**Long-endurance survey drone: a fixed-wing unmanned aircraft**

**Who and why**
- Our crews fly radiation surveys and radio relays over land without roads. Hired aircraft cost too much and come too late.
- We build and repair our own field equipment, and need 50 aircraft a year.

**Payload**
- Anything from 0 to 10 kg, up to 200 x 140 x 130 mm, on four M4 screws at 160 x 110 mm.
- It draws up to 7.5 A at 7.4 V.
- It needs no window, but no metal or carbon sheet may lie above or below it.

**Flight**
- At least 5 hours at 25 m/s with 10 kg; top speed 35 m/s; stall at 20 m/s or less.
- Load factor 3.8 with full payload.
- Uses paved or hard-packed strips, without launcher or net. Survives touchdown at 1.8 m/s sink.
- We may add a vertical take-off kit later, without rebuilding the wing.

**Size and mass**
- Span at most 4.3 m.
- Packs into a van: no part longer than 1.8 m.
- Aim for 24 kg without fuel and payload.

**Safety**
- One hour of full electrical supply after the main source fails.
- Propulsion can be stopped by hand from outside, and stops when the control signal is lost.

**Environment**
- -10 to 40 °C, sun and showers. Trucks carry pump petrol, but only a small charger.

**Cost**
- At most 14,000 euros to build, without payload.

**Shop and suppliers**
- Our workshops cover metal, wood, plastics, composites and electronics. Trade suppliers do casting, moulding, tubes, engines and avionics.

## Design

## What five hours and 10 kg ask for

I estimate 43 kg at take-off: 27 kg empty, 10 kg payload, 6 kg fuel.

- **Cruise:** at an assumed lift-to-drag ratio of 10, drag is 42 N. 42 N x 25 m/s is 1.05 kW, or about 1.8 kW at the shaft with a 60 % propeller.
- **Pull-up:** 43 x 9.81 x 3.8 = 1,600 N of lift. The payload floor carries 375 N.
- **Stall:** the wing, carried through the body at its root chord, has 1.56 m². At 20 m/s it needs a lift coefficient of 422 / (245 x 1.56) = 1.1, which a plain wing can reach.

Batteries lose at once: 1.8 kW for 5 h at 85 % efficiency is 10.6 kWh, or 53 kg at 200 Wh/kg. The 8.1 litre petrol tank holds 6 kg.

## Where the engine, payload and tail go

| Layout | For | Against |
|---|---|---|
| Engine in the nose, one fuselage | simple tail | exhaust and engine metal ahead of the payload; a lift kit needs arms of its own |
| Tailless, engine behind | fewest parts | payload from 0 to 10 kg moves the balance, with no tail arm to trim it |
| **Engine behind the body, tail on two booms** | clear nose; booms can take a lift kit | more joints |

I take the third. The booms stand 690 mm from the centre line, so the 560 mm propeller clears them by 395 mm. An inverted V tail joins their ends, and its two surfaces do the work of elevator and rudder.

The body blends into the wing. It holds packs, payload, tank and engine in that order. The tank lies at the balance point, so burning fuel hardly shifts it. Steel plates on two nose studs make up for a light payload: one at 10 kg, and one more for each 2 kg missing. The aircraft then balances 146 to 154 mm behind the wing's leading edge. I estimate the neutral point at 190 mm, falling to 175 mm at 35 m/s as the booms bend. That is why the booms are high-modulus carbon.

## Skins the payload can work through

Carbon laminate would screen the payload. Glass would not, and is light, but seven large skins an aircraft make 350 lay-ups a year. The cost target decides for ABS sheet, formed in minutes in hollow moulds and glued to a laser-cut plywood frame. The price is mass. Stringers support the thin wing skins against buckling. Tail and stub skins have one constant section, so they are bent hot over a form and need no mould.

| Pieces | Material | Process | What it asks of the shape |
|---|---|---|---|
| Body shells, hatch, wing skins | ABS, 1.6 and 1.0 mm | formed, routed | halves that leave a mould |
| Stub and tail skins | ABS, 1.6 and 0.8 mm | laser, bent hot | single curvature |
| Frames, ribs, spars, shelves | birch plywood, 3 to 6 mm | laser, varnished | flat, slotted together |
| Control surfaces, cowl, ducts, tail fittings | PA12 | powder printing | ways out for powder |
| Saddles, gear blocks, hubs, knuckle | 6061-T6 | milled or turned | plain blocks and rounds |
| Main gear bow | 7075-T6, 8 mm | laser, rolled, polished | one flat blank |
| Stem, axles | 42CrMo4 | turned, plated | stepped rounds |
| Tank | HDPE | rotational moulding | 20 mm radii |

## A wing that fits the van

A one-piece wing would be 3.85 m long, so it parts 630 mm from the centre. A 30 x 26 mm carbon tube in each outer wing slides 300 mm into a socket tube through the body. At 3.8 g the outer wing lifts about 500 N, 0.59 m outboard of the joint: 295 N m / 1,155 mm³ = 255 MPa, before relief from the wing's own weight. A 12 mm pin, 143 mm behind the tube, sets the incidence, and an M5 screw through it locks the wing.

The pin's bush is bonded while the wing is on. That removes the plywood's tolerance, but ties each wing to its body.

## Wheels and touchdown

The main wheels hang on one flat spring bow, 72 x 8 mm where it is held. Sprung legs with dampers would add joints and seals. The screws pass in front of and behind the bow, so no hole weakens it there. I estimate 370 MPa at 2.1 m/s sink, against a yield near 500 MPa.

The main axles are at 295 mm and the nose axle at -335 mm. The nose wheel therefore carries (295 - 150) / 630 = 23 %, or about 100 N. Its leg slides 40 mm on a coil spring that ends at 635 N, with a rubber ring for the last 5 mm.

## Moving the surfaces

Air loads are at 35 m/s (750 Pa), with an assumed hinge-moment coefficient of 0.3.

| Axis | Needs | Servo, peak / rated |
|---|---|---|
| Aileron | 750 x 0.59 x 0.086² x 0.3 = 1.0 N m | 3.1 / 1.0 N m |
| Ruddervator | 750 x 0.59 x 0.082² x 0.3 = 0.9 N m | 4.7 / 1.5 N m |
| Nose steering | 0.8 x 100 N x 0.03 m = 2.4 N m | 4.7 / 1.5 N m |
| Throttle | carburettor spring, to be measured | 3.1 / 1.0 N m |

Steering can exceed its servo's rated torque, so it must not be held against a standing tyre. The aileron just reaches its servo's rating at 35 m/s, so full throw there is for short moves. Arms and horns are both 28 mm, so the ratio is one to one. At 4.7 N m the M3 rod carries 168 N. Each surface turns on three pinned hinges. Wooden blocks in front of the spar lengthen the hinges' glued seats.

## Engine, heat and air

I buy a 70 cc two-stroke boxer with a generator. It gives 5 kW at 7,500 rpm, which is 6.4 N m straight into the propeller. Four M6 bolts hold its plate between silicone rings, and keep it captive if the rings fail.

Each cylinder has its own belly inlet and 60 mm hose, so cooling air stays out of the bays. The cowl is cut away under the silencers.

## Power, leads and fuel

Servos, brakes, autopilot, radios and carbon tubes are also bought. Two 22 Ah packs back up the generator. Each source has its own fuse and diode. Each load has its own fuse, but the 5 V avionics share one. Leads run outside the keels past the payload. Tail leads run inside the booms, with a plug at each end.

Fuel passes through a 150 ml header tank, which feeds the engine while the pick-up is uncovered.

## Building and servicing

1. Slot and bond the body frame, then the lower shell, nose leg and upper shell.
2. Fit tank, packs, loose shelves and electronics through the hatchway. They come out the same way.
3. Bolt the engine on from behind, then fit cowl, propeller and main gear.
4. Slide on each wing, bond its bush and close the stub.
5. Screw the booms under the wings and slide on the tail.

In the field, wings, booms and tail come off with screws and plugs.

## Check against the brief

| Target | Verdict |
|---|---|
| 0 to 10 kg payload, its size and screws | size and screws met: floor 246 x 179 mm, at least 148 mm of height over the payload's 200 x 140 mm, four M4 at 160 x 110 mm; balance, with one to six trim plates, to be tested |
| Payload supply, 7.5 A | socket fused at 10 A; voltage under load to be tested |
| No metal or carbon sheet above or below payload | met: plywood floor, ABS skins; the wire in the air hoses below it is to be tested |
| 5 h at 25 m/s | to be tested; with the 0.2 kW generator, 2.0 kW x an assumed 0.5 kg/kWh = 1.0 kg/h would give 6 h; consumption must be measured before release |
| 35 m/s; stall at 20 m/s | 35 m/s not shown: at 7,500 rpm the 22 x 10 propeller advances only 0.254 m x 125/s = 32 m/s, so a coarser pitch must be worked out; stall to be tested |
| 3.8 g | to be tested by loading the wing |
| Strips; 1.8 m/s sink | to be tested |
| Later lift kit | open boom fronts take a 27 mm spigot; strength to be tested |
| Span 4.3 m | met: 3.85 m |
| Parts up to 1.8 m | met: outer wing with its tube, 1.61 m |
| 24 kg empty | missed: about 27 kg. Question to the buyer, before skin moulds, frames or ribs are ordered: may it stay at 27 kg, which the sums above already carry, or shall we price lighter glass skins with their 350 lay-ups a year? Whether glass saves the whole 3 kg must be worked out first; the model still has the ABS skins. |
| One hour of supply | 44 Ah / 32 A peak = 1.4 h with charged, warm packs; to be tested at -10 °C |
| Engine stop | outside switch, and a transistor that the autopilot opens; its setting for a lost control signal has still to be made; both to be tested |
| Weather | to be tested |
| Pump petrol, small charger | engine burns petrol, mixed with two-stroke oil; the generator spares the two 163 Wh packs, but their time on your charger must be worked out |
| 50 a year | suits the chosen processes; capacity to be tested |
| 14,000 euros | not costed; sheet skins and plywood serve it, but parts and hours must be priced before release |

Weak spots, the first and last still open:
- The brakes hold only 2 x 3 N m / 0.06 m = 100 N, so full-power run-ups need a tether. The autopilot must therefore cap the throttle on the ground, which isn't set up yet, until the crew confirms the tether or orders take-off. The cap is a thrust the brakes hold, to be measured before the design is released.
- A spare wing must be bonded to its body in the workshop.
- The hatch has twelve screws.
- With payload, trim plates and packs all out, the tail needs a prop. A dropping tail can hit someone, so each aircraft needs a loose prop, which the crew locks under the tail before unloading starts. It isn't in the model yet and must be designed first.

design.py (build123d, millimetres) builds the pieces and their assembly, and ends with product, the parts list, where each made piece names the folder of its shop programs. Its other words: bodies: what moves as one, the first standing still; joins: how the copies of a body hold; joints: a tree, each at 0 in the pose drawn; stops: copies that meet at the end of a range; loops: pins that close a linkage; rolls: how it runs on the floor; springs: their two ends; cables: drawn only; order: each copy with the way it comes from, and how far; show: about six seconds of the product at work; along: threaded on before the wire is fixed; bends: pressed aside as the other moves; carries: the load of its use; yearly: how many are made in a year; spec: the ratings, loads, sizes and flows of such a product; drives: what moves each axis; tools: tool points with their payload; balances: it walks, flies, swims or balances. Part 1 of 4:

FILE: design.py
"""Fixed-wing industrial UAV: blended body, twin booms, inverted V tail, pusher engine, tricycle gear.

x runs along the span (+x is the port side), y aft from the wing's leading edge, z up.
Pieces of the airframe are built about the chord plane, which lies CHORD_Z above the floor.
"""
import functools
import math

from build123d import *


# ---------------------------------------------------------------- sizes
CHORD_Z = 462
SIDES = (1, -1)  # port, starboard

# Sections: leading edge, trailing edge, height, depth, nose exponent, crest above, crest below, belly fullness
ROOT_SECTION = (0, 470, 44, 24, 0.5, 0.32, 0.26, 1)
TIP_SECTION = (120, 410, 24, 13, 0.5, 0.32, 0.26, 1)
TAIL_SECTION = (0, 260, 16, 16, 0.5, 0.3, 0.3, 1)
BODY_ROWS = [  # at even steps from the centre line to the wing root
    (-540, 800, 145, 193, 0.85, 0.39, 0.50, 1.8),
    (-523, 782, 138, 192, 0.85, 0.39, 0.50, 1.8),
    (-476, 714, 119, 186, 0.84, 0.39, 0.51, 1.8),
    (-392, 594, 93, 168, 0.80, 0.39, 0.52, 1.7),
    (-284, 510, 69, 135, 0.73, 0.39, 0.51, 1.5),
    (-168, 478, 54, 80, 0.63, 0.37, 0.46, 1.2),
    (-54, 471, 47, 38, 0.54, 0.34, 0.34, 1.05),
    ROOT_SECTION]
NOSE_Y, BODY_END = BODY_ROWS[0][0], 530
BODY_HALF, WING_ROOT, WING_END, HALF_SPAN = 420, 630, 1870, 1925
SECTION_POINTS, SECTION_PITCH = 22, 15
EDGE = 0.8  # half the thickness of a trailing edge

BODY_WALL, WING_WALL, TAIL_WALL = 1.6, 1.0, 0.8
BOND, FIT, SEAM = 0.15, 0.05, 0.4  # bond line between skins, under a rib, and half a joint's gap
ROUTED_R = 4
LAP, LAP_WALL, LAP_NOSE, BODY_STRIP_X, WING_STRIP_X = 16, 1.0, 2.5, (15, 215, 415), (638, 1236, 1834)  # the strips inside the leading edges, on which both skins are bonded
HATCH_Z, HATCH_HALF, HATCH_LIFT = 84, 225, 0.1  # the hatch is the hump above this level
HATCHWAY_HALF, HATCHWAY_Y = 124, (-360, -170, 165, 435)  # front, full from, full to, back
HATCH_SCREWS = [(0, -377), (0, 455)] + [(s * x, y) for x, y in ((100, -302), (163, -150), (180, 30), (148, 210), (105, 342)) for s in SIDES]
COWL_Y, COWL_HALF, COWL_WALL = (508, 660), 270, 1.8
COWL_SCREWS = [(s * 85, 519, side) for side in (1, -1) for s in SIDES]
COWL_OUTLET = (128, 585, -45)  # half width, front and top of the opening under the silencers
INLET = [(29, -161, 12), (112, -143, 12), (112, -86, 42), (29, -86, 38)]  # corners of the port inlet: x, z, radius
DUCT_WALL, DUCT_LIP = 2.5, 7
AIR_D, AIR_HOSE_D, AIR_HOLE, AIR_SPIGOT, BLAST_Y = 60, 63, 67, 22, (478, 538)  # cooling air: spigots, hose and its holes in the frames
AIR_FROM, AIR_SIDE_X, AIR_SIDE_Y, AIR_SIDE_Z, BLAST_X = (70, -118), 171, (-12, 332), (-113, -70), 76
AERIAL_AT = (0, -245)
SWITCH_AT = [(s * 215, 250) for s in SIDES]  # ignition and master switch
GROMMET_AT, FILLER_AT = [(85, 342), (-85, 342), (0, 342)], (42, 342)  # brake leads, tank vent and filler valve
PITOT_D, PITOT_OUT, PITOT_SHANK, PITOT_BLOCK = 5, 115, 7, (24, 32)

# Frame of birch plywood; front face and thickness of each bulkhead
THIN, PLY, THICK = 3, 4, 6
NOSE_FRAME, BAY_FRAME, TANK_FRAME, MAIN_SPAR, REAR_SPAR, FIREWALL = (-347, THICK), (-190, PLY), (-4, PLY), (165, THICK), (320, THICK), (500, THICK)
FRONT_SPAR, TRIM_FRAME = (48, THICK), (-476, THICK)
KEEL_X, KEEL_LAP, SPAR_LAP, RIB_LAP = 125, -20, 30, 5  # the keels' inner face, and where the half laps meet
SLOT_PLAY, HOLE_PLAY = 0.15, 0.25  # a side in slots, and on the diameter of bonded seats
NOSE_WEB, NOSE_WEB_TOP = (-PLY / 2, PLY), (-72, -98)
TRAY_Z, SHELF_Z, PAYLOAD_Z, DECK_Z, FLOOR_Z, ENGINE_SHELF_Z = -40, 24, -64, 29, -160, 25  # top faces
ENGINE_SHELF_END, FIREWALL_HALF, SHIELD_HALF, SHIELD_T = 442, 226, 216, 0.5
TAB, TRAY_TAB_X, NOSE_SILL, NOSE_SILL_HALF = 18, 80, -8, 66
PAYLOAD_Y, PAYLOAD_HOLES = -95, (160, 110)
LEDGE, LEDGE_TENONS, LEDGE_SCREWS, LOOSE_HALF = (16, 120), 60, (233, 100), 123  # payload floor and deck are screwed on ledges, and lift out through the hatchway
LEDGES = [(PAYLOAD_Y + 10, PAYLOAD_Z - PLY), (62, DECK_Z - PLY)]  # middle and top face
RADIO_SHELF, RADIO_Y, RADIO_POSTS = (184, 56), -219, (48, 34)

# Trim: steel weights on two studs in the nose make up for a light payload
WEIGHT, WEIGHT_Z, WEIGHT_STUDS, STUD_L = (120, 82, 10), -9, 64, 85
TRIM_STAY, TRIM_STAY_Z, TRIM_STAY_H = (76, PLY), -19, 30  # inner face and thickness, middle, height

# Wing joint
TUBE_Y, TUBE_Z, JOINER_D, JOINER_BORE, SOCKET_D, JOINER_IN, JOINER_L = 142, 8, 30, 26, 34, 300, 1080
PIN_Y, PIN_D, PIN_OUT, PIN_FLANGE, LOCK_IN, LOCK_HOLE = 285, 12, 28, 20, 18, 5.1
BUSH_D, BUSH_SPIGOT, RIGGING_PLAY, JOINER_CONE = 24, 16, (1, 0.3), 15  # bush and socket float by RIGGING_PLAY, along the chord and in height, until they are bonded, with the wing on
PLUG_Y, PLUG, PLUG_PINS = 235, (24, 9, 16), 8
RIBS = {"root": (WING_ROOT, THICK), "boom": (750, THIN), "joiner": (936, THICK), "inner aileron": (1195, THIN),
        "inner servo": (1400, THIN), "outer servo": (1600, THIN), "outer aileron": (1792, THIN)}  # inner face, thickness
SPAR_END, SPIGOT = 1840, 18
# Stringers leave only narrow strips of skin free, so that neither 3.8 g nor the sun buckles it: side, front face, from and to
STRINGERS = {"Upper nose": (1, 85, "root", "inner aileron"), "Upper crest": (1, 120, "root", "outer servo"), "Upper front": (1, 208, "root", "outer aileron"),
             "Upper middle": (1, 245, "root", "outer aileron"), "Upper rear": (1, 283, "root", "outer aileron"),
             "Lower nose": (-1, 85, "root", "inner aileron"), "Lower crest": (-1, 120, "root", "outer servo"), "Lower front": (-1, 208, "root", "outer aileron"),
             "Lower middle": (-1, 245, "root", "inner servo"), "Lower rear": (-1, 283, "root", "inner servo"),
             "Outer middle": (-1, 245, "outer servo", "outer aileron"), "Outer rear": (-1, 283, "outer servo", "outer aileron")}
STRINGER_DEEP, EDGE_WEBS, EDGE_LAP, RIB_HOLES = 7, {"Front": (360, THIN), "Rear": (396, THIN)}, 3, (228, 265)
STUB_STRINGER_Y, TAIL_STRINGER_Y, TAIL_STRINGER_DEEP = (60, 110, 220, 270, 375), (40, 82, 120), 5

# Control surfaces, their hinges and servo bays
SURFACE_SPAN, SURFACE_GAP, SURFACE_WALL, SHROUD = 590, 2, 0.85, 7
AILERON_X, AILERON_Y, AILERON_Z = 1495, 342, 4.5
HINGE_PITCH, HINGE_D, HINGE_IN, HINGE_FIXED, HINGE_BLOCK, HINGE_SEAT = 250, 4.8, 28, 35, (22, 14, 12), 5
ARM, LINK, BALL_H, ARM_UP, ARM_T, HORN_T = 28, 65, 7, 13, 3, 4
FULL_SERVO = dict(length=40, width=20, down=28, axis=10, ears=54, holes=(48, 10))  # the standard servo bay, holes 48 x 10
SLIM_SERVO = dict(length=34, width=15, down=26, axis=8, ears=48, holes=(42, 0))
SERVO_UP, EAR_T, NUT_PLATE_T = 10, 2.5, 4
COVER, COVER_SCREWS, COVER_FRAME, COVER_WINDOW, COVER_SHIFT, COVER_GRIP = (76, 63), (65, 44), (94, 71, 8), (54, 58.5), 6, 2
TAPPING_PILOT = 2.3

# Booms and tail
BOOM_X, BOOM_Z, BOOM_D, BOOM_BORE = 690, -42, 30, 27
BOOM_Y, SLEEVE_D, SLEEVE_FLANGE, SLEEVE_L, BOOM_PLAY = (-12, 1440), 32, 35, 24, 0.2
LEAD_HOLE, BOOM_LEAD_Y, ROOT_PLUG_Y, ROOT_PLUG_X, TAIL_BOLT = (225, 10), 100, 175, BOOM_X - 20, (30, 19)  # the bolt: behind the tail's nose, and half its grip
SADDLE_W, SADDLE_T, SADDLE_H, SADDLE_BOLTS, CAP_BOLTS, CAP_EAR, CAP_R, CAP_NECK, CLAMP_GAP = 50, 10, 58, (28, 48), 41, 6, 20, 16.5, 1
SADDLE_Y = (FRONT_SPAR[0] + THICK + SADDLE_T / 2, REAR_SPAR[0] - SADDLE_T / 2)
FAIRING_Y = (-10, 56, 318, 450)  # front, full from, full to, back
FAIRING_END, FAIRING_MIDDLE = (19.5, 19.5, 19.5, 2), (28.5, 58, 24, 2.7)  # half width, height and depth from the boom's axis, fullness
FAIRING_WALL = 1.5
TAIL_Y, TAIL_ANGLE, TAIL_SKIN = 1330, 28, 340
TAIL_HALF = BOOM_X / 2 / math.cos(math.radians(TAIL_ANGLE))
TAIL_SPAR_Y, TAIL_SPAR_D, TAIL_SPAR_BORE, TAIL_SPAR_HALF = 57, 16, 14, 368
TAIL_WEB, TAIL_RIB_X, RUDDERVATOR_Y = (157, THICK), 62, 178
CORNER_D, CORNER_NOSE, PINCH, PINCH_SLIT, FITTING_WALL = 35, 40, (22, 8), 3, 1.1
LEAD_PLUG_Y, LEAD_PLUG_L = 1400, 34

# Main gear
BOW_Y, MAIN_Y, MAIN_D, MAIN_W = 262, 295, 120, 36
BOW_T, BOW_TOP, BOW_KNEE, BOW_ANGLE, BOW_R, BOW_W, TAB_X = 8, 269, 160, 45, 64, (72, 48), 316
GEAR_BOLTS = BOW_W[0] + 9  # the screws stand before and behind the bow, which has no hole where it bends most
GEAR_BLOCK, GEAR_BOLT_Z, GEAR_THREAD, GEAR_BAR = (GEAR_BOLTS + 17, 100, 16), (40, 88), 14, 18
GEAR_PAD, GEAR_PAD_FITTED, SHOULDER, GEAR_CLAMP = 4, 3, (8, 20), (20, 6)  # the bow rocks between rubber pads, which the screws' shoulders squeeze by a quarter
GEAR_BLOCK_Z = BOW_TOP + GEAR_PAD_FITTED
RIM_D, FLANGE_D, FLANGE_T, BRAKE_ROOM, WHEEL_HOLES, DISC_PCD = 56, 62, 2, (48, 8), (38, 9), 36
BEARING, SEAT_D = (8, 12.5, 22, 7), 21.99  # 608: bore, inner ring, outside, width; its M7 seat
HUB_BORE, SPACER_D, SPACER_L, SHIM_L = 19, 11.5, 14, 2
COIL, COIL_PCD, AIR_GAP, DISC = (44, 14), 32, 0.3, (46, 24, 2)
AXLE_PILOT, AXLE_BODY = 10, 14
WHEEL_X = TAB_X + COIL[1] + AIR_GAP + DISC[2] - BRAKE_ROOM[1]  # the wheel's inner face

# Nose gear; heights from the floor
STEER_Y, TRAIL, NOSE_D, NOSE_W = -365, 30, 96, 28
BLOCK_W, BLOCK_FRONT, BLOCK_Z, BLOCK_BOLTS = 36, 24, (351, 429), (24, 48)
STEM_D, STEM_TOP, STEM_COLLAR, BUSH = 16, 440, (25, 9), (18, 24, 12)
LEG_D, LEG_Z, LEG_HOLE, LEG_BORE, LEG_SPIGOT = 25, (102, 286), 34, 18, 22
LEG_TRAVEL, LEG_SLOT, STEM_FOOT, STOP_PIN_Z, CROSS_PIN, BUMP_L = 40, 5.2, 235, 244, (5, 24), 20  # the leg slides up the stem
KNUCKLE_W, KNUCKLE_TOP, KNUCKLE_HALF, CRANK_R, CRANK_END, KNUCKLE_BOLT_Z, KNUCKLE_HOLE = 32, 120, 14, (52, 68), 186, 112, 4.3
CHEEK_T, CHEEK_ANGLES = 4, (148, 175)
STEER_ARM_D, STEER_ARM_T, STEER_STOP, STOP_PIN, STOP_PIN_R = 28, 8, 33, (4, 16), 20
SPRING_D, SPRING_WIRE, SPRING_COILS, SPRING_FREE, SPRING_SEAT = 17.4, 3, 20, 124, 117  # 13.8 N/mm: 83 N fitted, 635 N at the end of the stroke

# Engine, tank and equipment
THRUST_Z, ISOLATOR, ENGINE_BOLTS, PLATE_T, PLATE_HOLE = -20, 20, (64, 56), 5, 48
MOUNT_AT = [(s * x, below) for x, below in ((56, -46), (28, 56)) for s in SIDES]  # beside and below the crankshaft
RUBBER, RUBBER_FITTED, RUBBER_NECK, MOUNT_SLEEVE = (25, 11), 10, 16, 10  # a silicone ring on each side of the plate
FIREWALL_GROMMETS, FIREWALL_HOLE = [(-24, 32), (84, 36), (-84, 36), (106, 26), (-106, 26)], 10  # fuel, Hall sensor, generator and the plugs' leads
ENGINE_Y = sum(FIREWALL) + ISOLATOR + PLATE_T
HUB_Y, PROP_D, PROP_HUB, PROP_PILOT, PROP_PCD, PROP_WASHER = 155, 560, (46, 22), 10, 29, (44, 5)
THROTTLE_Y, THROTTLE_RANGE, THROTTLE_LINK, CARB_UP = 572, 75, 170, 46
TANK, TANK_Y, TANK_R, TANK_WALL, NECK, NECK_Y = (214, 282, 148), 143, 20, 2.5, (44, 24, 30), 55
TANK_STOP, HEADER, HEADER_Y = (TANK_Y + TANK[1] / 2 + 1, PLY), (40, 100, 40), 357
STOPPER_D, NIPPLES = 33.5, [(8, 0), (-8, 0), (0, -8)]  # feed, vent and filler
STRAP_W, STRAP_T, TANK_STRAP_Y = 20, 1.5, (105, 195)
BATTERY, BATTERY_AT = (76, 137, 42), (78, -264)
MODULE, MODULE_AT = (42, 62, 24), (85, 400)
BOARD, BOARD_HOLES, BOARD_AT, STANDOFF = (90, 156, 1.6), (80, 96), (-64, 82), 10
SOCKETS = {"port battery": (23, -70), "starboard battery": (-23, -70), "generator": (0, -70), "payload": (-36, -2), "master switch": (-22, 46), "ignition switch": (-11, 46),
           "ignition": (0, 46), "port brake": (22, 46), "starboard brake": (11, 46), "port wing": (16, 70), "starboard wing": (-16, 70), "steering": (-36, 36), "throttle": (36, 36),
           "autopilot": (37, 4)}
AUTOPILOT, AUTOPILOT_AT, PAD_T = (44, 94, 24), (75, 70), 5
GPS_AT, RADIO_AT, AIRSPEED_AT = (-59, RADIO_Y), (47, RADIO_Y), (79, RADIO_Y)
LEAD_SOCKET, SERVO_PLUG_OUT = (9, 4.5, 4), 10
PRESS, END_PLAY, CLOSE_M4 = 0.02, 0.2, 4.1
CLEAR = {3: 3.4, 4: 4.5, 5: 5.5, 6: 6.6, 8: 9}
PITCH = {3: 0.5, 4: 0.7, 5: 0.8, 6: 1.0, 8: 1.25}
UP = (Align.CENTER, Align.CENTER, Align.MIN)
DOWN = (Align.CENTER, Align.CENTER, Align.MAX)


# ---------------------------------------------------------------- outer surfaces
# A surface gives, for a place x along the span, its section:
# (leading edge, trailing edge, height, depth, nose exponent, crest above, crest below, belly fullness).


@functools.cache
def body_slopes():
    """Spanwise slopes of a fair curve through BODY_ROWS, level at the centre line and at the wing root."""
    slopes = [[0.0] * len(BODY_ROWS[0]) for _ in BODY_ROWS]
    for _ in range(40):
        for k in range(1, len(BODY_ROWS) - 1):
            slopes[k] = [(3 * (b - a) - p - q) / 4 for a, b, p, q in zip(BODY_ROWS[k - 1], BODY_ROWS[k + 1], slopes[k - 1], slopes[k + 1])]
    return slopes


@functools.cache
def centre(x):
    """The blended body, and beyond it the parallel wing stubs."""
    k, t = divmod(min(abs(x), BODY_HALF - 1e-9) / BODY_HALF * (len(BODY_ROWS) - 1), 1)
    k, slopes = int(k), body_slopes()
    return tuple((1 + 2 * t) * (1 - t) ** 2 * a + t * (1 - t) ** 2 * p + t * t * (3 - 2 * t) * b + t * t * (t - 1) * q
                 for a, b, p, q in zip(BODY_ROWS[k], BODY_ROWS[k + 1], slopes[k], slopes[k + 1]))


def wing(x):
    """The tapered outer wing."""
    t = (abs(x) - WING_ROOT) / (WING_END - WING_ROOT)
    return tuple(a + (b - a) * t for a, b in zip(ROOT_SECTION, TIP_SECTION))


def tail(x):
    """A tail panel, about the middle of its leading edge."""
    return TAIL_SECTION


def outer_point(surface, x, u, side):
    """(y, height) at the fraction u of the chord; side is 1 above the chord plane and -1 below."""
    front, back, high, deep, nose, crest_up, crest_down, full = surface(x)
    size, crest, full = (high, crest_up, 1) if side > 0 else (deep, crest_down, full)
    g = (u / crest) ** nose * (1 - u) / (1 - crest) * math.exp((1 / (1 - crest) - nose / crest) * (u - crest))
    return front + (back - front) * u, (size - EDGE * crest) * g * full / (1 + g * (full - 1)) + EDGE * u


def point(surface, x, s, side, inset):
    """The same, inset square to the surface; s runs from 0 to 1 and crowds the points at the nose."""
    u = max(s * s, 1e-9)
    y, z = outer_point(surface, x, u, side)
    y1, z1 = outer_point(surface, x, u * 0.9999, side)
    y2, z2 = outer_point(surface, x + 0.01, u, side)
    run = math.hypot(y - y1, z - z1)
    ny, nz = (z1 - z) / run, (y - y1) / run
    inset *= math.hypot(1, ((y2 - y) * ny + (z2 - z) * nz) / 0.01)
    return y - ny * inset, z - nz * inset


def solve(beyond, low, high):
    """Where between low and high the test turns true."""
    for _ in range(28):
        middle = (low + high) / 2
        low, high = (low, middle) if beyond(middle) else (middle, high)
    return high


@functools.cache
def reach(surface, x, side, inset):
    """The values of s between which the inset face stands clear of the chord plane."""
    if inset <= 0:
        return 0, 1
    return solve(lambda s: point(surface, x, s, side, inset)[1] > 0, 0, 0.5), solve(lambda s: point(surface, x, s, side, inset)[1] < 0, 0.5, 1)


def level(surface, x, y, side, inset=0.0):
    """z of the face at x, y."""
    s = solve(lambda s: point(surface, x, s, side, inset)[0] > y, *reach(surface, x, side, inset))
    return side * (point(surface, x, s, side, inset)[1] + BOND / 2)


def on_skin(surface, x, y, side, inset=0.0):
    """A place on the face under the outer point x, y; its z points out of the aircraft."""
    z = level(surface, x, y, side)
    out = Vector(z - level(surface, x + 0.1, y, side), z - level(surface, x, y + 0.1, side), 0.1).normalized() * side
    return Plane(Vector(x, y, z) - out * inset, x_dir=Vector(0, 1, 0).cross(out), z_dir=out).location


def contour(surface, x, side, inset):
    """Points of half a section, from the nose back."""
    first, last = reach(surface, x, side, inset)
    points = [point(surface, x, first + (last - first) * k / SECTION_POINTS, side, inset) for k in range(SECTION_POINTS + 1)]
    points[0] = (points[0][0], 0)
    if inset > 0:
        points[-1] = (points[-1][0], 0)
    else:  # a face outside the skin also clears its trailing edge
        points[-1] = (points[-1][0] - 2 * inset * math.hypot(1, surface(x + 0.5)[1] - surface(x - 0.5)[1]), points[-1][1])
    return [Vector(x, y, side * (z + BOND / 2)) for y, z in points]


def ring(*runs):
    """A closed wire: a fair curve through each run of points, and straight lines between the runs."""
    edges = []
    for run, following in zip(runs, runs[1:] + runs[:1]):
        if len(run) > 1:
            edges.append(Edge.make_spline(run, parameters=list(range(len(run)))))
        edges.append(Edge.make_line(run[-1], following[0]))
    return Wire(edges)


def steps(a, b, count):
    return [a + (b - a) * k / count for k in range(count + 1)]


def stations(a, b):
    return steps(a, b, max(6, round(abs(b - a) / (SECTION_PITCH if min(abs(a), abs(b)) < BODY_HALF or a * b < 0 else 4 * SECTION_PITCH))))


@functools.cache
def envelope(surface, a, b, inset=0.0):
    """All that lies inside the face, from x = a to b."""
    return Solid.make_loft([ring(contour(surface, x, 1, inset), contour(surface, x, -1, inset)[::-1]) for x in stations(a, b)])


@functools.cache
def skin(surface, a, b, side, wall, inset=0.0):
    """The upper or lower skin from x = a to b, with its rim half a bond line off the chord plane."""
    sections = []
    for x in stations(a, b):
        outside, inside = contour(surface, x, side, inset), contour(surface, x, side, inset + wall)
        sections.append(ring(outside, [Vector(x, outside[-1].Y, side * BOND / 2)], inside[::-1]))
    return Solid.make_loft(sections)


def tip(x):
    """The wing tip, closing in a quarter ellipse."""
    front, back, high, deep, *rest = TIP_SECTION
    closed = 1 - math.sqrt(1 - (0.96 * (x - WING_END) / (HALF_SPAN - WING_END)) ** 2)
    return (front + 150 * closed, back - 20 * closed, high * (1 - closed), deep * (1 - closed), *rest)


def place(origin, z, x=None):
    return (Plane(origin, x_dir=x, z_dir=z) if x else Plane(origin, z_dir=z)).location


def mirrored(part):
    with BuildPart() as other:
        add(mirror(part, about=Plane.YZ, mode=Mode.PRIVATE))
    return other.part


def rounded(corners):
    """A face through corners (u, v, radius)."""
    with BuildSketch(mode=Mode.PRIVATE) as outline:
        with BuildLine():
            Polyline([c[:2] for c in corners], close=True)
        make_face()
        for u, v, radius in corners:
            if radius:
                fillet(outline.vertices().sort_by_distance((u, v, 0))[0], radius)
    return outline.face()


def window(u0, u1, v0, v1, radius=0):
    return rounded([(min(u0, u1), v0, radius), (max(u0, u1), v0, radius), (max(u0, u1), v1, radius), (min(u0, u1), v1, radius)])


def disc(u, v, d):
    return Face(Wire.make_circle(d / 2, Plane((u, v, 0))))


def slab(x0, x1, y0, y1, z0, z1):
    return Solid.make_box(x1 - x0, y1 - y0, z1 - z0, Plane((x0, y0, z0)))


def turned(outline):
    """A solid about z from (diameter, z) corners."""
    return Solid.revolve(Face(Wire.make_polygon([(d / 2, 0, z) for d, z in outline])), 360, Axis.Z)


def tap_drill_depth(d, depth):
    return depth + 3 * PITCH[d]


def tapped(d, depth):
    """A blind tapped hole down from z = 0, with the rest of its core hole and the drill's point."""
    core, floor = d - PITCH[d], tap_drill_depth(d, depth)
    return turned([(0, 0), (d, 0), (d, -depth), (core, -depth), (core, -floor), (0, -floor - 0.3 * core)])


def pairs(a, b):
    return [(i * a / 2, k * b / 2) for i in SIDES for k in (SIDES if b else (0,))]


def polar(d, angles):
    return [(d / 2 * math.cos(math.radians(a)), d / 2 * math.sin(math.radians(a))) for a in angles]


# ---------------------------------------------------------------- shells and skins
def hatchway():
    front, full_from, full_to, back = HATCHWAY_Y
    with BuildSketch(mode=Mode.PRIVATE) as outline:
        with BuildLine():
            EllipticalCenterArc((0, full_from), HATCHWAY_HALF, full_from - front, start_angle=180, arc_size=180)
            EllipticalCenterArc((0, full_to), HATCHWAY_HALF, back - full_to, start_angle=0, arc_size=180)
            for s in SIDES:
                Line((s * HATCHWAY_HALF, full_from), (s * HATCHWAY_HALF, full_to))
        make_face()
    return outline.face()


@functools.cache
def inlet_outline(hand):
    """Where the duct breaks through the belly, in plan."""
    mouth = rounded(INLET).outer_wire().positions(steps(0, 1, 120)[:-1])
    plan = Wire.make_polygon([(hand * p.X, solve(lambda y: level(centre, p.X, y, -1, BODY_WALL) < p.Y, NOSE_Y, 0)) for p in mouth])
    return Face(Wire([Edge.make_spline(plan.positions(steps(0, 1, 30)[:-1]), periodic=True)]))


def pitot_notch():
    return window(-ROUTED_R - 0.5, ROUTED_R + 0.5, NOSE_Y - 10, NOSE_Y + 7, ROUTED_R)


def shell_openings(side):
    if side > 0:
        return [hatchway(), pitot_notch()]
    long, _, thick = GEAR_BLOCK
    gear = [window(s * (KEEL_X - thick - 3), s * (KEEL_X + 2), BOW_Y - long / 2 - 2, BOW_Y + long / 2 + 2, ROUTED_R) for s in SIDES]
    return [*map(inlet_outline, SIDES), disc(0, STEER_Y, LEG_HOLE), *gear, pitot_notch()]


def shell_holes(side):
    """Place and diameter of each hole that is drilled square to the shell."""
    cowl = [(x, y, CLEAR[4]) for x, y, where in COWL_SCREWS if where == side]
    rest = [(*at, CLEAR[4]) for at in HATCH_SCREWS] + [(*at, 6.2) for at in SWITCH_AT] if side > 0 else [(*at, 8) for at in GROMMET_AT] + [(*FILLER_AT, 8.2)]
    return [(on_skin(centre, x, y, side), d) for x, y, d in cowl + rest]


def hatch_holes():
    return [(on_skin(centre, x, y, 1, -HATCH_LIFT - BODY_WALL), d) for x, y, d in [(*at, CLEAR[4]) for at in HATCH_SCREWS] + [(*AERIAL_AT, 6.2)]]


def trimmed(blank, openings=(), holes=(), outline=None):
    """A formed skin with its routed outline and openings, and its drilled holes."""
    with BuildPart() as part:
        add(blank)
        if outline:
            extrude(outline, 250, both=True, mode=Mode.INTERSECT)
        if openings:
            extrude(list(openings), 250, both=True, mode=Mode.SUBTRACT)
        if holes:
            add([at * Solid.make_cylinder(d / 2, 8, Plane((0, 0, -5))) for at, d in holes], mode=Mode.SUBTRACT)
    return part.part


def body_shell(side):
    plan = window(-WING_ROOT, WING_ROOT, NOSE_Y - 20, BODY_END)
    return trimmed(skin(centre, -BODY_HALF, BODY_HALF, side, BODY_WALL), shell_openings(side), shell_holes(side), plan)


def make_upper_shell():
    return body_shell(1)


def make_lower_shell():
    return body_shell(-1)


def make_hatch():
    with BuildPart() as hatch:
        add(trimmed(skin(centre, -HATCH_HALF, HATCH_HALF, 1, BODY_WALL, -HATCH_LIFT - BODY_WALL), holes=hatch_holes()))
        split(bisect_by=Plane.XY.offset(HATCH_Z))
    return hatch.part


def make_cowl():
    """Slides over the end of the body; the cooling air and the exhaust leave at its open back, which is cut away under the silencers."""
    half, front, top = COWL_OUTLET
    with BuildPart() as cowl:
        add(envelope(centre, -COWL_HALF, COWL_HALF, -HATCH_LIFT - COWL_WALL))
        add(slab(-WING_ROOT, WING_ROOT, *COWL_Y, -250, 250), mode=Mode.INTERSECT)
        add(envelope(centre, -COWL_HALF - SECTION_PITCH, COWL_HALF + SECTION_PITCH, -HATCH_LIFT), mode=Mode.SUBTRACT)
        extrude(Pos(0, 0, top) * window(-half, half, front, COWL_Y[1] + 50, 25), 200, dir=(0, 0, -1), mode=Mode.SUBTRACT)
        with Locations([on_skin(centre, *at) for at in COWL_SCREWS]):
            Cylinder(CLEAR[4] / 2, 8, mode=Mode.SUBTRACT)
    return cowl.part


def make_port_duct():
    """Its back wall carries the spigot of the air hose; water and grit run out again along its floor."""
    mouth = Plane.XZ.offset(DUCT_WALL - BAY_FRAME[0]) * rounded(INLET)
    spigot = place((AIR_FROM[0], BAY_FRAME[0], AIR_FROM[1]), (0, 1, 0))
    with BuildPart() as duct:
        with BuildSketch(Plane.XZ.offset(-BAY_FRAME[0])):
            add(rounded(INLET))
            offset(amount=DUCT_WALL)
        extrude(amount=BAY_FRAME[0] - NOSE_Y)
        add(envelope(centre, 0, KEEL_X + 10, BODY_WALL + FIT), mode=Mode.INTERSECT)
        extrude(mouth, BAY_FRAME[0] - NOSE_Y, dir=(0, -1, 0), mode=Mode.SUBTRACT)
        extrude(Pos(0, DUCT_LIP, INLET[1][1] + 5) * inlet_outline(1), 40, dir=(0, 0, -1), mode=Mode.SUBTRACT)  # blunts the floor's feather edge
        add(spigot * turned([(0, -1), (AIR_D, -1), (AIR_D, PLY + AIR_SPIGOT - 1), (AIR_D - 1, PLY + AIR_SPIGOT), (0, PLY + AIR_SPIGOT)]))
        add(spigot * bore(AIR_D - 3, -DUCT_WALL - 0.5, PLY + AIR_SPIGOT, 2), mode=Mode.SUBTRACT)
    return duct.part


def make_starboard_duct():
    return mirrored(make_port_duct())


def air_hole(station, hand):
    """Where the hose passes a frame, outside the keel."""
    t = (station[0] + station[1] / 2 - AIR_SIDE_Y[0]) / (AIR_SIDE_Y[1] - AIR_SIDE_Y[0])
    return disc(hand * AIR_SIDE_X, AIR_SIDE_Z[0] + t * (AIR_SIDE_Z[1] - AIR_SIDE_Z[0]), AIR_HOLE)


def make_air_hose(hand):
    """From the inlet under the payload floor, aft outside the keel, and in again to the blast tube before the cylinder."""
    start, end = Vector(hand * AIR_FROM[0], sum(BAY_FRAME) + 1, AIR_FROM[1]), Vector(hand * BLAST_X, FIREWALL[0] - 1, THRUST_Z)
    first, last = (Vector(hand * AIR_SIDE_X, y, z) for y, z in zip(AIR_SIDE_Y, AIR_SIDE_Z))
    aft, slope = Vector(0, 1, 0), (last - first).normalized()
    off, on = start + aft * AIR_SPIGOT, end - aft * AIR_SPIGOT
    with BuildPart() as hose:
        with BuildLine() as run:
            Line(start, off)
            Bezier(off, off + aft * 62, first - slope * 62, first)
            Line(first, last)
            Bezier(last, last + slope * 62, on - aft * 62, on)
            Line(on, end)
        with BuildSketch(Plane(start, z_dir=aft)):
            Circle(AIR_HOSE_D / 2)
            Circle(AIR_D / 2, mode=Mode.SUBTRACT)
        sweep(path=run.wire())
    return hose.part


def make_blast_tube():
    return make_ring(AIR_D - 2, AIR_D, BLAST_Y[1] - BLAST_Y[0])


def nose_strip(surface, a, b, wall):
    """Lies inside the leading edge from x = a to b, and reaches LAP along each skin; its blunt nose leaves room for a bead of glue."""
    sections = []
    for x in stations(a, b):
        front, sweep = surface(x)[0], math.hypot(1, surface(x + 0.5)[0] - surface(x - 0.5)[0])
        runs = {}
        for side in SIDES:
            last = solve(lambda s: math.hypot((point(surface, x, s, side, 0)[0] - front) / sweep, point(surface, x, s, side, 0)[1]) > LAP + wall, 0, 0.6)
            nose = point(surface, x, solve(lambda s: point(surface, x, s, 1, wall + FIT)[1] > LAP_NOSE, 0, 0.5), 1, wall + FIT)[0]
            for k in (0, 1):
                inset = wall + 2 * FIT + k * LAP_WALL
                first = solve(lambda s: point(surface, x, s, side, inset)[0] > nose + 2 * FIT + k * LAP_WALL * sweep, reach(surface, x, side, inset)[0], last)
                runs[side, k] = [Vector(x, y, side * (z + BOND / 2)) for y, z in (point(surface, x, s, side, inset) for s in steps(first, last, 8))]
        sections.append(ring(runs[1, 0][::-1], runs[-1, 0], runs[-1, 1][::-1], runs[1, 1]))
    with BuildPart() as strip:
        add(Solid.make_loft(sections))
    return strip.part


def make_body_strip(k, hand):
    strip = nose_strip(centre, BODY_STRIP_X[k] + SEAM, BODY_STRIP_X[k + 1], BODY_WALL)
    return strip if hand > 0 else mirrored(strip)


def make_wing_strip(k, hand):
    strip = nose_strip(wing, WING_STRIP_X[k] + SEAM, WING_STRIP_X[k + 1], WING_WALL)
    return strip if hand > 0 else mirrored(strip)


def make_stub_strip():
    return nose_strip(centre, BODY_HALF + THICK, WING_ROOT - THICK - THIN, BODY_WALL)


def make_tail_strip():
    return nose_strip(tail, -SURFACE_SPAN / 2, SURFACE_SPAN / 2, TAIL_WALL)


def make_pitot_block():
    wide, long = PITOT_BLOCK
    with BuildPart() as block:
        add(slab(-wide / 2, wide / 2, NOSE_Y + 8, NOSE_Y + long, -50, 50))
        add(envelope(centre, -45, 45, BODY_WALL + FIT), mode=Mode.INTERSECT)
        with Locations(place((0, NOSE_Y, 0), (0, 1, 0))):
            Cylinder((PITOT_SHANK + HOLE_PLAY) / 2, long + 1, align=UP, mode=Mode.SUBTRACT)
    return block.part


def stub_skin(side, openings=()):
    """Of one thickness throughout: it ends where its inner face meets the other skin's."""
    end = contour(centre, WING_ROOT, side, BODY_WALL)[-1].Y
    return trimmed(skin(centre, BODY_HALF + SEAM, WING_ROOT - SEAM, side, BODY_WALL), openings, outline=window(0, WING_END, -10, end - 0.1))


def key_hole(hand):
    """The wing's lock screw goes in, and is seen, from above."""
    return disc(hand * (WING_ROOT - LOCK_IN), PIN_Y, 12)


def make_lower_stub_skin():
    return stub_skin(-1)


def make_port_stub_skin():
    return stub_skin(1, [key_hole(1)])


def make_starboard_stub_skin():
    return mirrored(make_port_stub_skin())


def surface_notch(x, hinge_y):
    half = SURFACE_SPAN / 2 + SURFACE_GAP
    return window(x - half, x + half, hinge_y - SHROUD, hinge_y + 150, ROUTED_R)


def servo_bay(on_tail):
    """Skin surface and wall, servo, the servo's origin, and the middle of its cover."""
    surface, wall, servo, x, y, z = (tail, TAIL_WALL, FULL_SERVO, 0, RUDDERVATOR_Y, 0) if on_tail else (wing, WING_WALL, SLIM_SERVO, AILERON_X, AILERON_Y, AILERON_Z)
    origin = Vector(x + COVER_SHIFT, y - math.sqrt(LINK ** 2 - z ** 2), 0)
    return surface, wall, servo, origin, Vector(x, origin.Y + servo["axis"] - servo["length"] / 2, -servo["width"] / 2)


def cover_outline(on_tail, grow=0.0):
    middle, (wide, long) = servo_bay(on_tail)[4], COVER
    return window(middle.X - wide / 2 - grow, middle.X + wide / 2 + grow, middle.Y - long / 2 - grow, middle.Y + long / 2 + grow, 5 + grow)


def wing_openings(side):
    saddles = [window(BOOM_X - SADDLE_W / 2 - 1.5, BOOM_X + SADDLE_W / 2 + 1.5, y - SADDLE_T / 2 - 1.5, y + SADDLE_T / 2 + 1.5, ROUTED_R) for y in SADDLE_Y]
    return [surface_notch(AILERON_X, AILERON_Y)] + ([cover_outline(False, 0.3), *saddles, disc(ROOT_PLUG_X, *LEAD_HOLE)] if side < 0 else [])


def tail_openings(side):
    return [surface_notch(0, RUDDERVATOR_Y)] + ([cover_outline(True, 0.3)] if side < 0 else [])


def make_port_upper_skin():
    return trimmed(skin(wing, WING_ROOT + SEAM, WING_END, 1, WING_WALL), wing_openings(1))


def make_port_lower_skin():
    return trimmed(skin(wing, WING_ROOT + SEAM, WING_END, -1, WING_WALL), wing_openings(-1))


def make_starboard_upper_skin():
    return mirrored(make_port_upper_skin())


def make_starboard_lower_skin():
    return mirrored(make_port_lower_skin())


def make_upper_tail_skin():
    return trimmed(skin(tail, -TAIL_SKIN, TAIL_SKIN, 1, TAIL_WALL), tail_openings(1))


def make_lower_tail_skin():
    return trimmed(skin(tail, -TAIL_SKIN, TAIL_SKIN, -1, TAIL_WALL), tail_openings(-1))


@functools.cache
def make_port_tip():
    front, back = TIP_SECTION[0] + 12, TIP_SECTION[1] - 45
    with BuildPart() as cap:
        add(envelope(wing, WING_END - SPIGOT, WING_END + 2, WING_WALL + FIT))
        add(slab(WING_END - SPIGOT, HALF_SPAN, front, back, -50, 50), mode=Mode.INTERSECT)
        add(Solid.make_loft([ring(contour(tip, x, 1, 0), contour(tip, x, -1, 0)[::-1]) for x in steps(WING_END + SEAM, HALF_SPAN, 12)]))
        add(envelope(wing, WING_END - SPIGOT - 1, WING_END + 2.5, WING_WALL + 1.3) & slab(0, HALF_SPAN, front + 2, back - 2, -50, 50), mode=Mode.SUBTRACT)
        hollow = Solid.make_loft([ring(contour(tip, x, 1, 1.5), contour(tip, x, -1, 1.5)[::-1]) for x in steps(WING_END + 4, HALF_SPAN - 14, 12)])
        add(hollow & slab(0, HALF_SPAN, 0, back + 15, -50, 50), mode=Mode.SUBTRACT)
        add(slab(WING_END, WING_END + 6, 165, 265, -5, 12), mode=Mode.SUBTRACT)  # lets the powder out
    return cap.part


def make_starboard_tip():
    return mirrored(make_port_tip())


# ---------------------------------------------------------------- plywood frame
class Lines:
    """The room between the skins along a plate: across the span (u = x) or along the chord (u = y)."""

    def __init__(self, surface, wall, station, across):
        self.surface, self.inset, self.faces, self.across = surface, wall + FIT, (station[0], sum(station)), across

    def z(self, u, side):
        return side * min(side * level(self.surface, *((u, face) if self.across else (face, u)), side, self.inset) for face in self.faces)

    def end(self, inside, outside, height):
        """Where the room has shrunk to this height."""
        return solve(lambda u: self.z(u, 1) - self.z(u, -1) < height, inside, outside)

    def face(self, places):
        return Face(ring([Vector(u, self.z(u, -1)) for u in places], [Vector(u, self.z(u, 1)) for u in places[::-1]]))

    def spanwise(self, half=None):
        if half:
            return self.face(steps(-half, half, 84))
        half = self.end(0, solve(lambda x: self.surface(x)[0] > self.faces[0] - 5, 0, BODY_HALF), 2 * LAP + 6)
        return self.face([half * math.sin(t) for t in steps(-1.3, 1.3, 48)])

    def chordwise(self, back=None, front=None):
        nose, edge = self.surface(self.faces[1])[:2]
        front = front or self.end(nose + 60, nose, 14)
        back = back or self.end(nose + 60, edge, 5)
        return self.face([front + (back - front) * t ** 1.7 for t in steps(0.1, 1, 26)] if front < nose + 20 else steps(front, back, 26))

    def window(self, a, b, margin, sill=None):
        """A lightening hole from a to b that leaves this margin above, and below too unless it has a sill."""
        a, b = sorted((a, b))
        corners = [(a, sill or self.z(a, -1) + margin), (b, sill or self.z(b, -1) + margin), (b, self.z(b, 1) - margin), (a, self.z(a, 1) - margin)]
        radius = min(12, round(0.3 * min(corners[3][1] - corners[0][1], corners[2][1] - corners[1][1])))
        return rounded([(*corner, radius) for corner in corners])


def slot(station, lap, way):
    """Half of a half lap for the plate at this station, open upward (1) or downward (-1)."""
    return window(station[0] - SLOT_PLAY, sum(station) + SLOT_PLAY, *sorted((lap, way * 300)))


def both(station):
    return [station, (-sum(station), station[1])]


def plate(outline, thickness, cuts=(), tabs=()):
    with BuildPart() as part:
        with BuildSketch():
            add([outline, *tabs])
            if cuts:
                add(list(cuts), mode=Mode.SUBTRACT)
        extrude(amount=thickness)
    return part.part


def mortises(middle, pitch, top, thickness=PLY):
    return [window(u - TAB / 2 - SLOT_PLAY, u + TAB / 2 + SLOT_PLAY, top - thickness - SLOT_PLAY, top + SLOT_PLAY) for u in (middle - pitch / 2, middle + pitch / 2)]


KEEL, BODY_RIB, STUB_RIB = (KEEL_X, PLY), (BODY_HALF - THICK / 2, THICK), (WING_ROOT - THICK, THICK)
KEEL_WINDOWS = [(-320, -210, -90, -58), (-300, -210, -22, 58), (-138, -22, -150, -81), (-172, -22, -50, 80), (18, 108, -142, 6), (18, 145, 46, 88), (188, 250, -72, 70), (266, 304, -72, 58),
                (345, 478, -108, 6)]
BLOCK_HOLES = [(x, sum(BLOCK_Z) / 2 - 4 + z) for x, z in pairs(*BLOCK_BOLTS)]
BLOCK_THREADS = [(s * GEAR_BOLTS / 2, z) for s in SIDES for z in GEAR_BOLT_Z]
GEAR_HOLES = [(BOW_Y + y, GEAR_BLOCK_Z - CHORD_Z + z) for y, z in BLOCK_THREADS]


def open_top(sill):
    """The keels' slots and the room between them down to the sill that carries a shelf."""
    return [window(-KEEL_X, KEEL_X, sill, 300), *[slot(keel, KEEL_LAP, 1) for keel in both(KEEL)]]


def stay_mortises():
    return [window(stay[0] - SLOT_PLAY, sum(stay) + SLOT_PLAY, TRIM_STAY_Z - TAB / 2 - SLOT_PLAY, TRIM_STAY_Z + TAB / 2 + SLOT_PLAY) for stay in both(TRIM_STAY)]


def make_nose_frame():
    (inner, _, _), (outer, _, _), (_, top, outer_r), (_, _, inner_r) = INLET
    room = DUCT_WALL + 0.1
    ducts = [rounded([(s * (inner - room), -250, 0), (s * (outer + room), -250, 0), (s * (outer + room), top + room, outer_r + room), (s * (inner - room), top + room, inner_r + room)]) for s in SIDES]
    link, hand = window(-18, 46, TRAY_Z + 4, 100, 5), window(-NOSE_SILL_HALF, NOSE_SILL_HALF, NOSE_SILL, 100, 8)  # the trim weights pass over the sill
    bolts = [disc(x, z - CHORD_Z, CLEAR[4]) for x, z in BLOCK_HOLES]
    return plate(Lines(centre, BODY_WALL, NOSE_FRAME, True).spanwise(), THICK, [*open_top(SHELF_Z - PLY), *ducts, link, hand, *bolts, *mortises(0, 2 * TRAY_TAB_X, TRAY_Z), *stay_mortises()])


def make_nose_web():
    """Backs the nose frame behind the steering block, against a knock on the nose wheel."""
    lines, front, back, (high, low) = Lines(centre, BODY_WALL, NOSE_WEB, False), sum(NOSE_FRAME), BAY_FRAME[0], NOSE_WEB_TOP
    belly = [Vector(y, lines.z(y, -1)) for y in steps(front, back, 10)]
    return plate(Face(ring(belly, [Vector(back, low)], [Vector(front + 40, low)], [Vector(front + 14, high)], [Vector(front, high)])), PLY)


def make_bay_frame():
    lines = Lines(centre, BODY_WALL, BAY_FRAME, True)
    air = [window(s * AIR_FROM[0] - AIR_HOLE / 2, s * AIR_FROM[0] + AIR_HOLE / 2, -250, AIR_FROM[1] + AIR_HOLE / 2, AIR_D / 2) for s in SIDES]
    batteries = window(-120, 120, TRAY_Z, TRAY_Z + BATTERY[2] + 3, 3)
    return plate(lines.spanwise(), PLY, [*open_top(SHELF_Z - PLY), *air, batteries, *[lines.window(s * 148, s * 230, 18) for s in SIDES]])


def make_tank_frame():
    """Open between the keels: the tank slides forward through it, and lifts out."""
    lines = Lines(centre, BODY_WALL, TANK_FRAME, True)
    holes = [hole for s in SIDES for hole in (air_hole(TANK_FRAME, s), lines.window(s * 148, s * 225, 20, -60), lines.window(s * 243, s * 305, 20))]
    return plate(lines.spanwise(), PLY, [*open_top(FLOOR_Z - PLY), *holes])


WEIGHT_HOLES, PITOT_HOLE = [(s * WEIGHT_STUDS / 2, WEIGHT_Z) for s in SIDES], (70, 6, 12)


def make_trim_frame():
    return plate(Lines(centre, BODY_WALL, TRIM_FRAME, True).spanwise(), THICK, [disc(*PITOT_HOLE), *[disc(*at, CLEAR[8]) for at in WEIGHT_HOLES], *stay_mortises()])


def make_trim_stay():
    """Tenoned through the trim frame and the nose frame, so that the weights do not hang on the shells alone."""
    body = window(sum(TRIM_FRAME), NOSE_FRAME[0], TRIM_STAY_Z - TRIM_STAY_H / 2, TRIM_STAY_Z + TRIM_STAY_H / 2)
    return plate(body, PLY, tabs=[window(TRIM_FRAME[0], sum(NOSE_FRAME), TRIM_STAY_Z - TAB / 2, TRIM_STAY_Z + TAB / 2)])


def make_trim_weight():
    """0.74 kg."""
    wide, high, thick = WEIGHT
    return plate(window(-wide / 2, wide / 2, WEIGHT_Z - high / 2, WEIGHT_Z + high / 2, 20), thick, [disc(*at, CLEAR[8] + 1) for at in WEIGHT_HOLES])


def centre_spar(station, lap, holes):
    lines = Lines(centre, BODY_WALL, station, True)
    laps = [slot(keel, lap, 1) for keel in both(KEEL)] + [slot(rib, RIB_LAP, 1) for rib in both(BODY_RIB) + both(STUB_RIB)]
    holes = holes + [hole for s in SIDES for hole in (air_hole(station, s), lines.window(s * 150, s * 225, 22, air_hole(station, s).center().Y + 52), lines.window(s * 245, s * 310, 22))]
    return plate(lines.spanwise(WING_ROOT), THICK, laps + holes)


def make_main_spar():
    tank = window(-TANK[0] / 2 - 2, TANK[0] / 2 + 2, FLOOR_Z, FLOOR_Z + TANK[2] + 3)
    floor = window(-KEEL_X, KEEL_X, FLOOR_Z - PLY, FLOOR_Z + 1)
    return centre_spar(MAIN_SPAR, SPAR_LAP, [tank, floor, window(-105, 105, DECK_Z + 12, 92, 15)])


def make_rear_spar():
    return centre_spar(REAR_SPAR, KEEL_LAP, [window(-100, 100, -150, 70, 25)])


def firewall_openings():
    """Each is closed by a blast tube, a bolt or a grommet, but for the slot of the throttle's rod."""
    rod = ENGINE_SHELF_Z + ARM_UP + ARM_T + BALL_H / 2
    return ([disc(s * BLAST_X, THRUST_Z, AIR_D + HOLE_PLAY) for s in SIDES] + [disc(x, THRUST_Z - below, CLEAR[6]) for x, below in MOUNT_AT]
            + [disc(*at, FIREWALL_HOLE) for at in FIREWALL_GROMMETS] + [window(ARM - 12, ARM + 4, rod - 4.5, rod + 4.5, 2)])


SHIELD = (sum(FIREWALL), SHIELD_T)


def make_heat_shield():
    return plate(Lines(centre, BODY_WALL + 2, SHIELD, True).spanwise(SHIELD_HALF), SHIELD_T, firewall_openings())


def make_firewall():
    laps = [slot(keel, KEEL_LAP, 1) for keel in both(KEEL)]
    below, above = (Lines(centre, wall, FIREWALL, True) for wall in (BODY_WALL + HOLE_PLAY, BODY_WALL))  # the belly is steep here, and gets more room
    places = steps(-FIREWALL_HALF, FIREWALL_HALF, 84)
    return plate(Face(ring([Vector(u, below.z(u, -1)) for u in places], [Vector(u, above.z(u, 1)) for u in places[::-1]])), FIREWALL[1], firewall_openings() + laps)


def make_keel():
    lines = Lines(centre, BODY_WALL, KEEL, False)
    laps = [slot(frame, KEEL_LAP, -1) for frame in (NOSE_FRAME, BAY_FRAME, TANK_FRAME, REAR_SPAR, FIREWALL)] + [slot(MAIN_SPAR, SPAR_LAP, -1)]
    holes = [window(*box, 12) for box in KEEL_WINDOWS] + [hole for y, top in LEDGES for hole in mortises(y, LEDGE_TENONS, top, THICK)]
    return plate(lines.chordwise(sum(FIREWALL), NOSE_FRAME[0] - 20), PLY, laps + holes + [disc(TUBE_Y, TUBE_Z, SOCKET_D + HOLE_PLAY)] + [disc(*at, CLEAR[6]) for at in GEAR_HOLES])


def rib_laps(*spars):
    return [slot(spar, RIB_LAP, -1) for spar in spars]


def plug_window(plays=(HOLE_PLAY, HOLE_PLAY)):
    wide, high = (size + play for size, play in zip(PLUG, plays))
    return window(PLUG_Y - wide / 2, PLUG_Y + wide / 2, TUBE_Z - high / 2, TUBE_Z + high / 2)


def make_body_rib():
    lines = Lines(centre, BODY_WALL, BODY_RIB, False)
    return plate(lines.chordwise(), THICK, [*rib_laps(MAIN_SPAR, REAR_SPAR), disc(TUBE_Y, TUBE_Z, SOCKET_D + HOLE_PLAY), lines.window(40, 105, 12), lines.window(190, 300, 12)])


def make_stub_rib():
    lines, (long, high) = Lines(centre, BODY_WALL, STUB_RIB, False), ((BUSH_SPIGOT + play) / 2 for play in RIGGING_PLAY)
    bush = window(PIN_Y - long, PIN_Y + long, TUBE_Z - high, TUBE_Z + high, BUSH_SPIGOT / 2)
    return plate(lines.chordwise(), THICK, [*rib_laps(MAIN_SPAR, REAR_SPAR), disc(TUBE_Y, TUBE_Z, SOCKET_D + HOLE_PLAY), bush, plug_window(RIGGING_PLAY)])


def stringer_lines(name):
    """A stringer's side, its room, and its ends along the span."""
    side, y, first, last = STRINGERS[name]
    return side, Lines(wing, WING_WALL, (y, THIN), True), sum(RIBS[first]) if first == "root" else RIBS[first][0], sum(RIBS[last])


def make_stringer(name):
    side, lines, start, end = stringer_lines(name)
    edge = [Vector(x, lines.z(x, side)) for x in steps(start, end, 6)]
    return plate(Face(ring(*[edge, [p - (0, side * STRINGER_DEEP) for p in edge[::-1]]])), THIN)


def make_edge_web(name):
    """Holds both skins behind the rear spar, inboard of the aileron."""
    lines = Lines(wing, WING_WALL, EDGE_WEBS[name], True)
    return plate(lines.face(steps(sum(RIBS["root"]), RIBS["inner aileron"][0], 4)), THIN, [slot(RIBS[rib], EDGE_LAP, 1) for rib in ("boom", "joiner")])


def make_stub_stringer():
    half = (STUB_RIB[0] - sum(BODY_RIB)) / 2 - SLOT_PLAY
    return plate(window(-half, half, -STRINGER_DEEP, 0), THIN)

def make_wing_rib(name):
    """Ribs beside the servo end at the rear spar; the joiner runs on as the spar to the inner of these."""
    station = RIBS[name]
    lines = Lines(wing, WING_WALL, station, False)
    short = "servo" in name
    cuts = rib_laps(MAIN_SPAR, *([] if short else [REAR_SPAR]), *([FRONT_SPAR] if name in ("root", "boom") else []))
    if station <= RIBS["inner servo"]:
        cuts.append(disc(TUBE_Y, TUBE_Z, JOINER_D + HOLE_PLAY))
    if name == "root":
        return plate(lines.chordwise(), station[1], cuts + [disc(PIN_Y, TUBE_Z, PIN_D + HOLE_PLAY - 0.04), plug_window()])
    if name in ("boom", "joiner"):
        cuts += [slot(web, EDGE_LAP, -1) for web in EDGE_WEBS.values()]
    for side, room, start, end in map(stringer_lines, STRINGERS):
        if start <= station[0] < end:
            cuts.append(slot((room.faces[0], THIN), room.z(sum(station), side) - side * (STRINGER_DEEP + SLOT_PLAY), side))
    cuts += [disc(y, (lines.z(y, 1) + lines.z(y, -1)) / 2, min(22, round(lines.z(y, 1) - lines.z(y, -1)) - 14)) for y in RIB_HOLES]
    return plate(lines.chordwise(REAR_SPAR[0] if short else None, wing(sum(station))[0] + LAP), station[1], cuts)


def saddle_holes():
    return [disc(BOOM_X + s * SADDLE_BOLTS[0] / 2, BOOM_Z + SADDLE_BOLTS[1], CLEAR[4]) for s in SIDES]


def wing_spar(station, end, ribs, holes):
    lines = Lines(wing, WING_WALL, station, True)
    return plate(lines.face(steps(WING_ROOT, end, 4)), THICK, [slot(RIBS[name], RIB_LAP, 1) for name in ribs] + holes(lines))


def make_wing_front_spar():
    return wing_spar(FRONT_SPAR, RIBS["boom"][0] + 20, ("root", "boom"), lambda lines: saddle_holes())


def make_wing_main_spar():
    return wing_spar(MAIN_SPAR, SPAR_END, RIBS, lambda lines: [lines.window(x, x + 150, 11) for x in (1225, 1427, 1623)] + [lines.window(x, x + 95, 14) for x in (965, 1078)])


def make_wing_rear_spar():
    hinges = [disc(AILERON_X + k * HINGE_PITCH, AILERON_Z, HINGE_D + HOLE_PLAY) for k in (-1, 0, 1)]
    return wing_spar(REAR_SPAR, SPAR_END, [name for name in RIBS if "servo" not in name],
                     lambda lines: saddle_holes() + hinges + [lines.window(x, x + 135, 9) for x in (778, 1000)])


TAIL_END_RIB = (SURFACE_SPAN / 2 + SURFACE_GAP, THIN)


def make_tail_end_rib():
    lines = Lines(tail, TAIL_WALL, TAIL_END_RIB, False)
    return plate(lines.chordwise(), THIN, [slot(TAIL_WEB, 0, -1), disc(TAIL_SPAR_Y, 0, TAIL_SPAR_D + HOLE_PLAY), lines.window(80, 145, 6)])


def make_tail_rib():
    lines = Lines(tail, TAIL_WALL, (TAIL_RIB_X, THIN), False)
    return plate(lines.chordwise(TAIL_WEB[0], LAP), THIN, [disc(TAIL_SPAR_Y, 0, TAIL_SPAR_D + HOLE_PLAY), lines.window(80, 145, 6)])


def make_tail_web():
    lines, half = Lines(tail, TAIL_WALL, TAIL_WEB, True), sum(TAIL_END_RIB) + 12
    outline = window(-half, half, lines.z(0, -1), lines.z(0, 1))
    return plate(outline, THICK, [slot(rib, 0, 1) for rib in both(TAIL_END_RIB)] + [disc(k * HINGE_PITCH, 0, HINGE_D + HOLE_PLAY) for k in (-1, 0, 1)] + [disc(s * x, 0, 11) for s in SIDES for x in range(85, 230, 20)])


def make_tail_stringer():
    half = (TAIL_END_RIB[0] - TAIL_RIB_X - THIN) / 2 - SLOT_PLAY
    return plate(window(-half, half, -TAIL_STRINGER_DEEP, 0), THIN)


def make_hinge_block():
    """Bonded before the spar, it triples the seat of a hinge's fixed shank."""
    wide, high, thick = HINGE_BLOCK
    return plate(window(-wide / 2, wide / 2, -high / 2, high / 2), thick, [disc(0, 0, HINGE_SEAT)])


def shelf(front, back, cuts=(), tabs=()):
    return plate(window(-KEEL_X, KEEL_X, front, back), PLY, cuts, tabs)


def tenons(x, frame):
    return [window(s * (x - TAB / 2), s * (x + TAB / 2), frame[0], sum(frame)) for s in SIDES]


def strap_slots(at, size):
    x, y = at
    return [window(s * x + k * size[0] / 2, s * x + k * (size[0] / 2 + PLY), y - STRAP_W / 2 - 1, y + STRAP_W / 2 + 1) for s in SIDES for k in SIDES]


def servo_holes(servo):
    """The ear holes, about the servo's output."""
    return [(servo["axis"] - servo["length"] / 2 + x, y) for x, y in pairs(*servo["holes"])]


def servo_cutout(servo, at, hole=CLEAR[3]):
    case = window(servo["axis"] - servo["length"] - 0.25, servo["axis"] + 0.25, -servo["width"] / 2 - 0.25, servo["width"] / 2 + 0.25)
    return [at * face for face in (case, *[disc(*spot, hole) for spot in servo_holes(servo)])]


def make_nut_plate(servo):
    """Bonded under a shelf and tapped M3, so that the servo is changed from above."""
    middle, long, wide = servo["axis"] - servo["length"] / 2, servo["holes"][0] / 2 + 5, servo["width"] / 2 + 4
    return plate(window(middle - long, middle + long, -wide, wide, 3), NUT_PLATE_T, servo_cutout(servo, Pos(), 3))


STEER_SERVO = Pos(0, STEER_Y + LINK) * Rot(0, 0, -90)
THROTTLE_SERVO = Pos(0, THROTTLE_Y - THROTTLE_LINK) * Rot(0, 0, 180)
POST_HOLES = [(x, RADIO_Y + y) for x, y in pairs(*RADIO_POSTS)]
LEDGE_HOLES = [[(x, middle + y) for x, y in pairs(*LEDGE_SCREWS)] for middle, _ in LEDGES]


def make_battery_tray():
    holes = servo_cutout(FULL_SERVO, STEER_SERVO) + strap_slots(BATTERY_AT, BATTERY) + [window(-12, 12, -245, -205, 8)] + [disc(*at, CLEAR[3]) for at in POST_HOLES]
    return shelf(sum(NOSE_FRAME), BAY_FRAME[0], holes, tenons(TRAY_TAB_X, NOSE_FRAME))


def make_radio_shelf():
    """Stands on four pillars behind the packs' straps, and comes off for the packs to be lifted out."""
    wide, long = RADIO_SHELF
    return plate(window(-wide / 2, wide / 2, RADIO_Y - long / 2, RADIO_Y + long / 2, 8), PLY, [disc(*at, CLEAR[3]) for at in POST_HOLES])


def make_ledge():
    """About the middle of the keel's inner face, which is x = 0."""
    wide, long = LEDGE
    pegs = [window(0, PLY, s * LEDGE_TENONS / 2 - TAB / 2, s * LEDGE_TENONS / 2 + TAB / 2) for s in SIDES]
    return plate(window(-wide, 0, -long / 2, long / 2), THICK, [disc(LEDGE_SCREWS[0] / 2 - KEEL_X, s * LEDGE_SCREWS[1] / 2, CLEAR[4]) for s in SIDES], pegs)


def loose_shelf(k, front, back, holes):
    return plate(window(-LOOSE_HALF, LOOSE_HALF, front, back, 6), PLY, holes + [disc(*at, CLEAR[4]) for at in LEDGE_HOLES[k]])


def make_payload_floor():
    """The payload is screwed on it at the bench; its back edge keeps the tank from sliding forward."""
    return loose_shelf(0, sum(BAY_FRAME) + 8, TANK_Y - TANK[1] / 2 - 1, [disc(x, PAYLOAD_Y + y, CLEAR[4]) for x, y in pairs(*PAYLOAD_HOLES)])
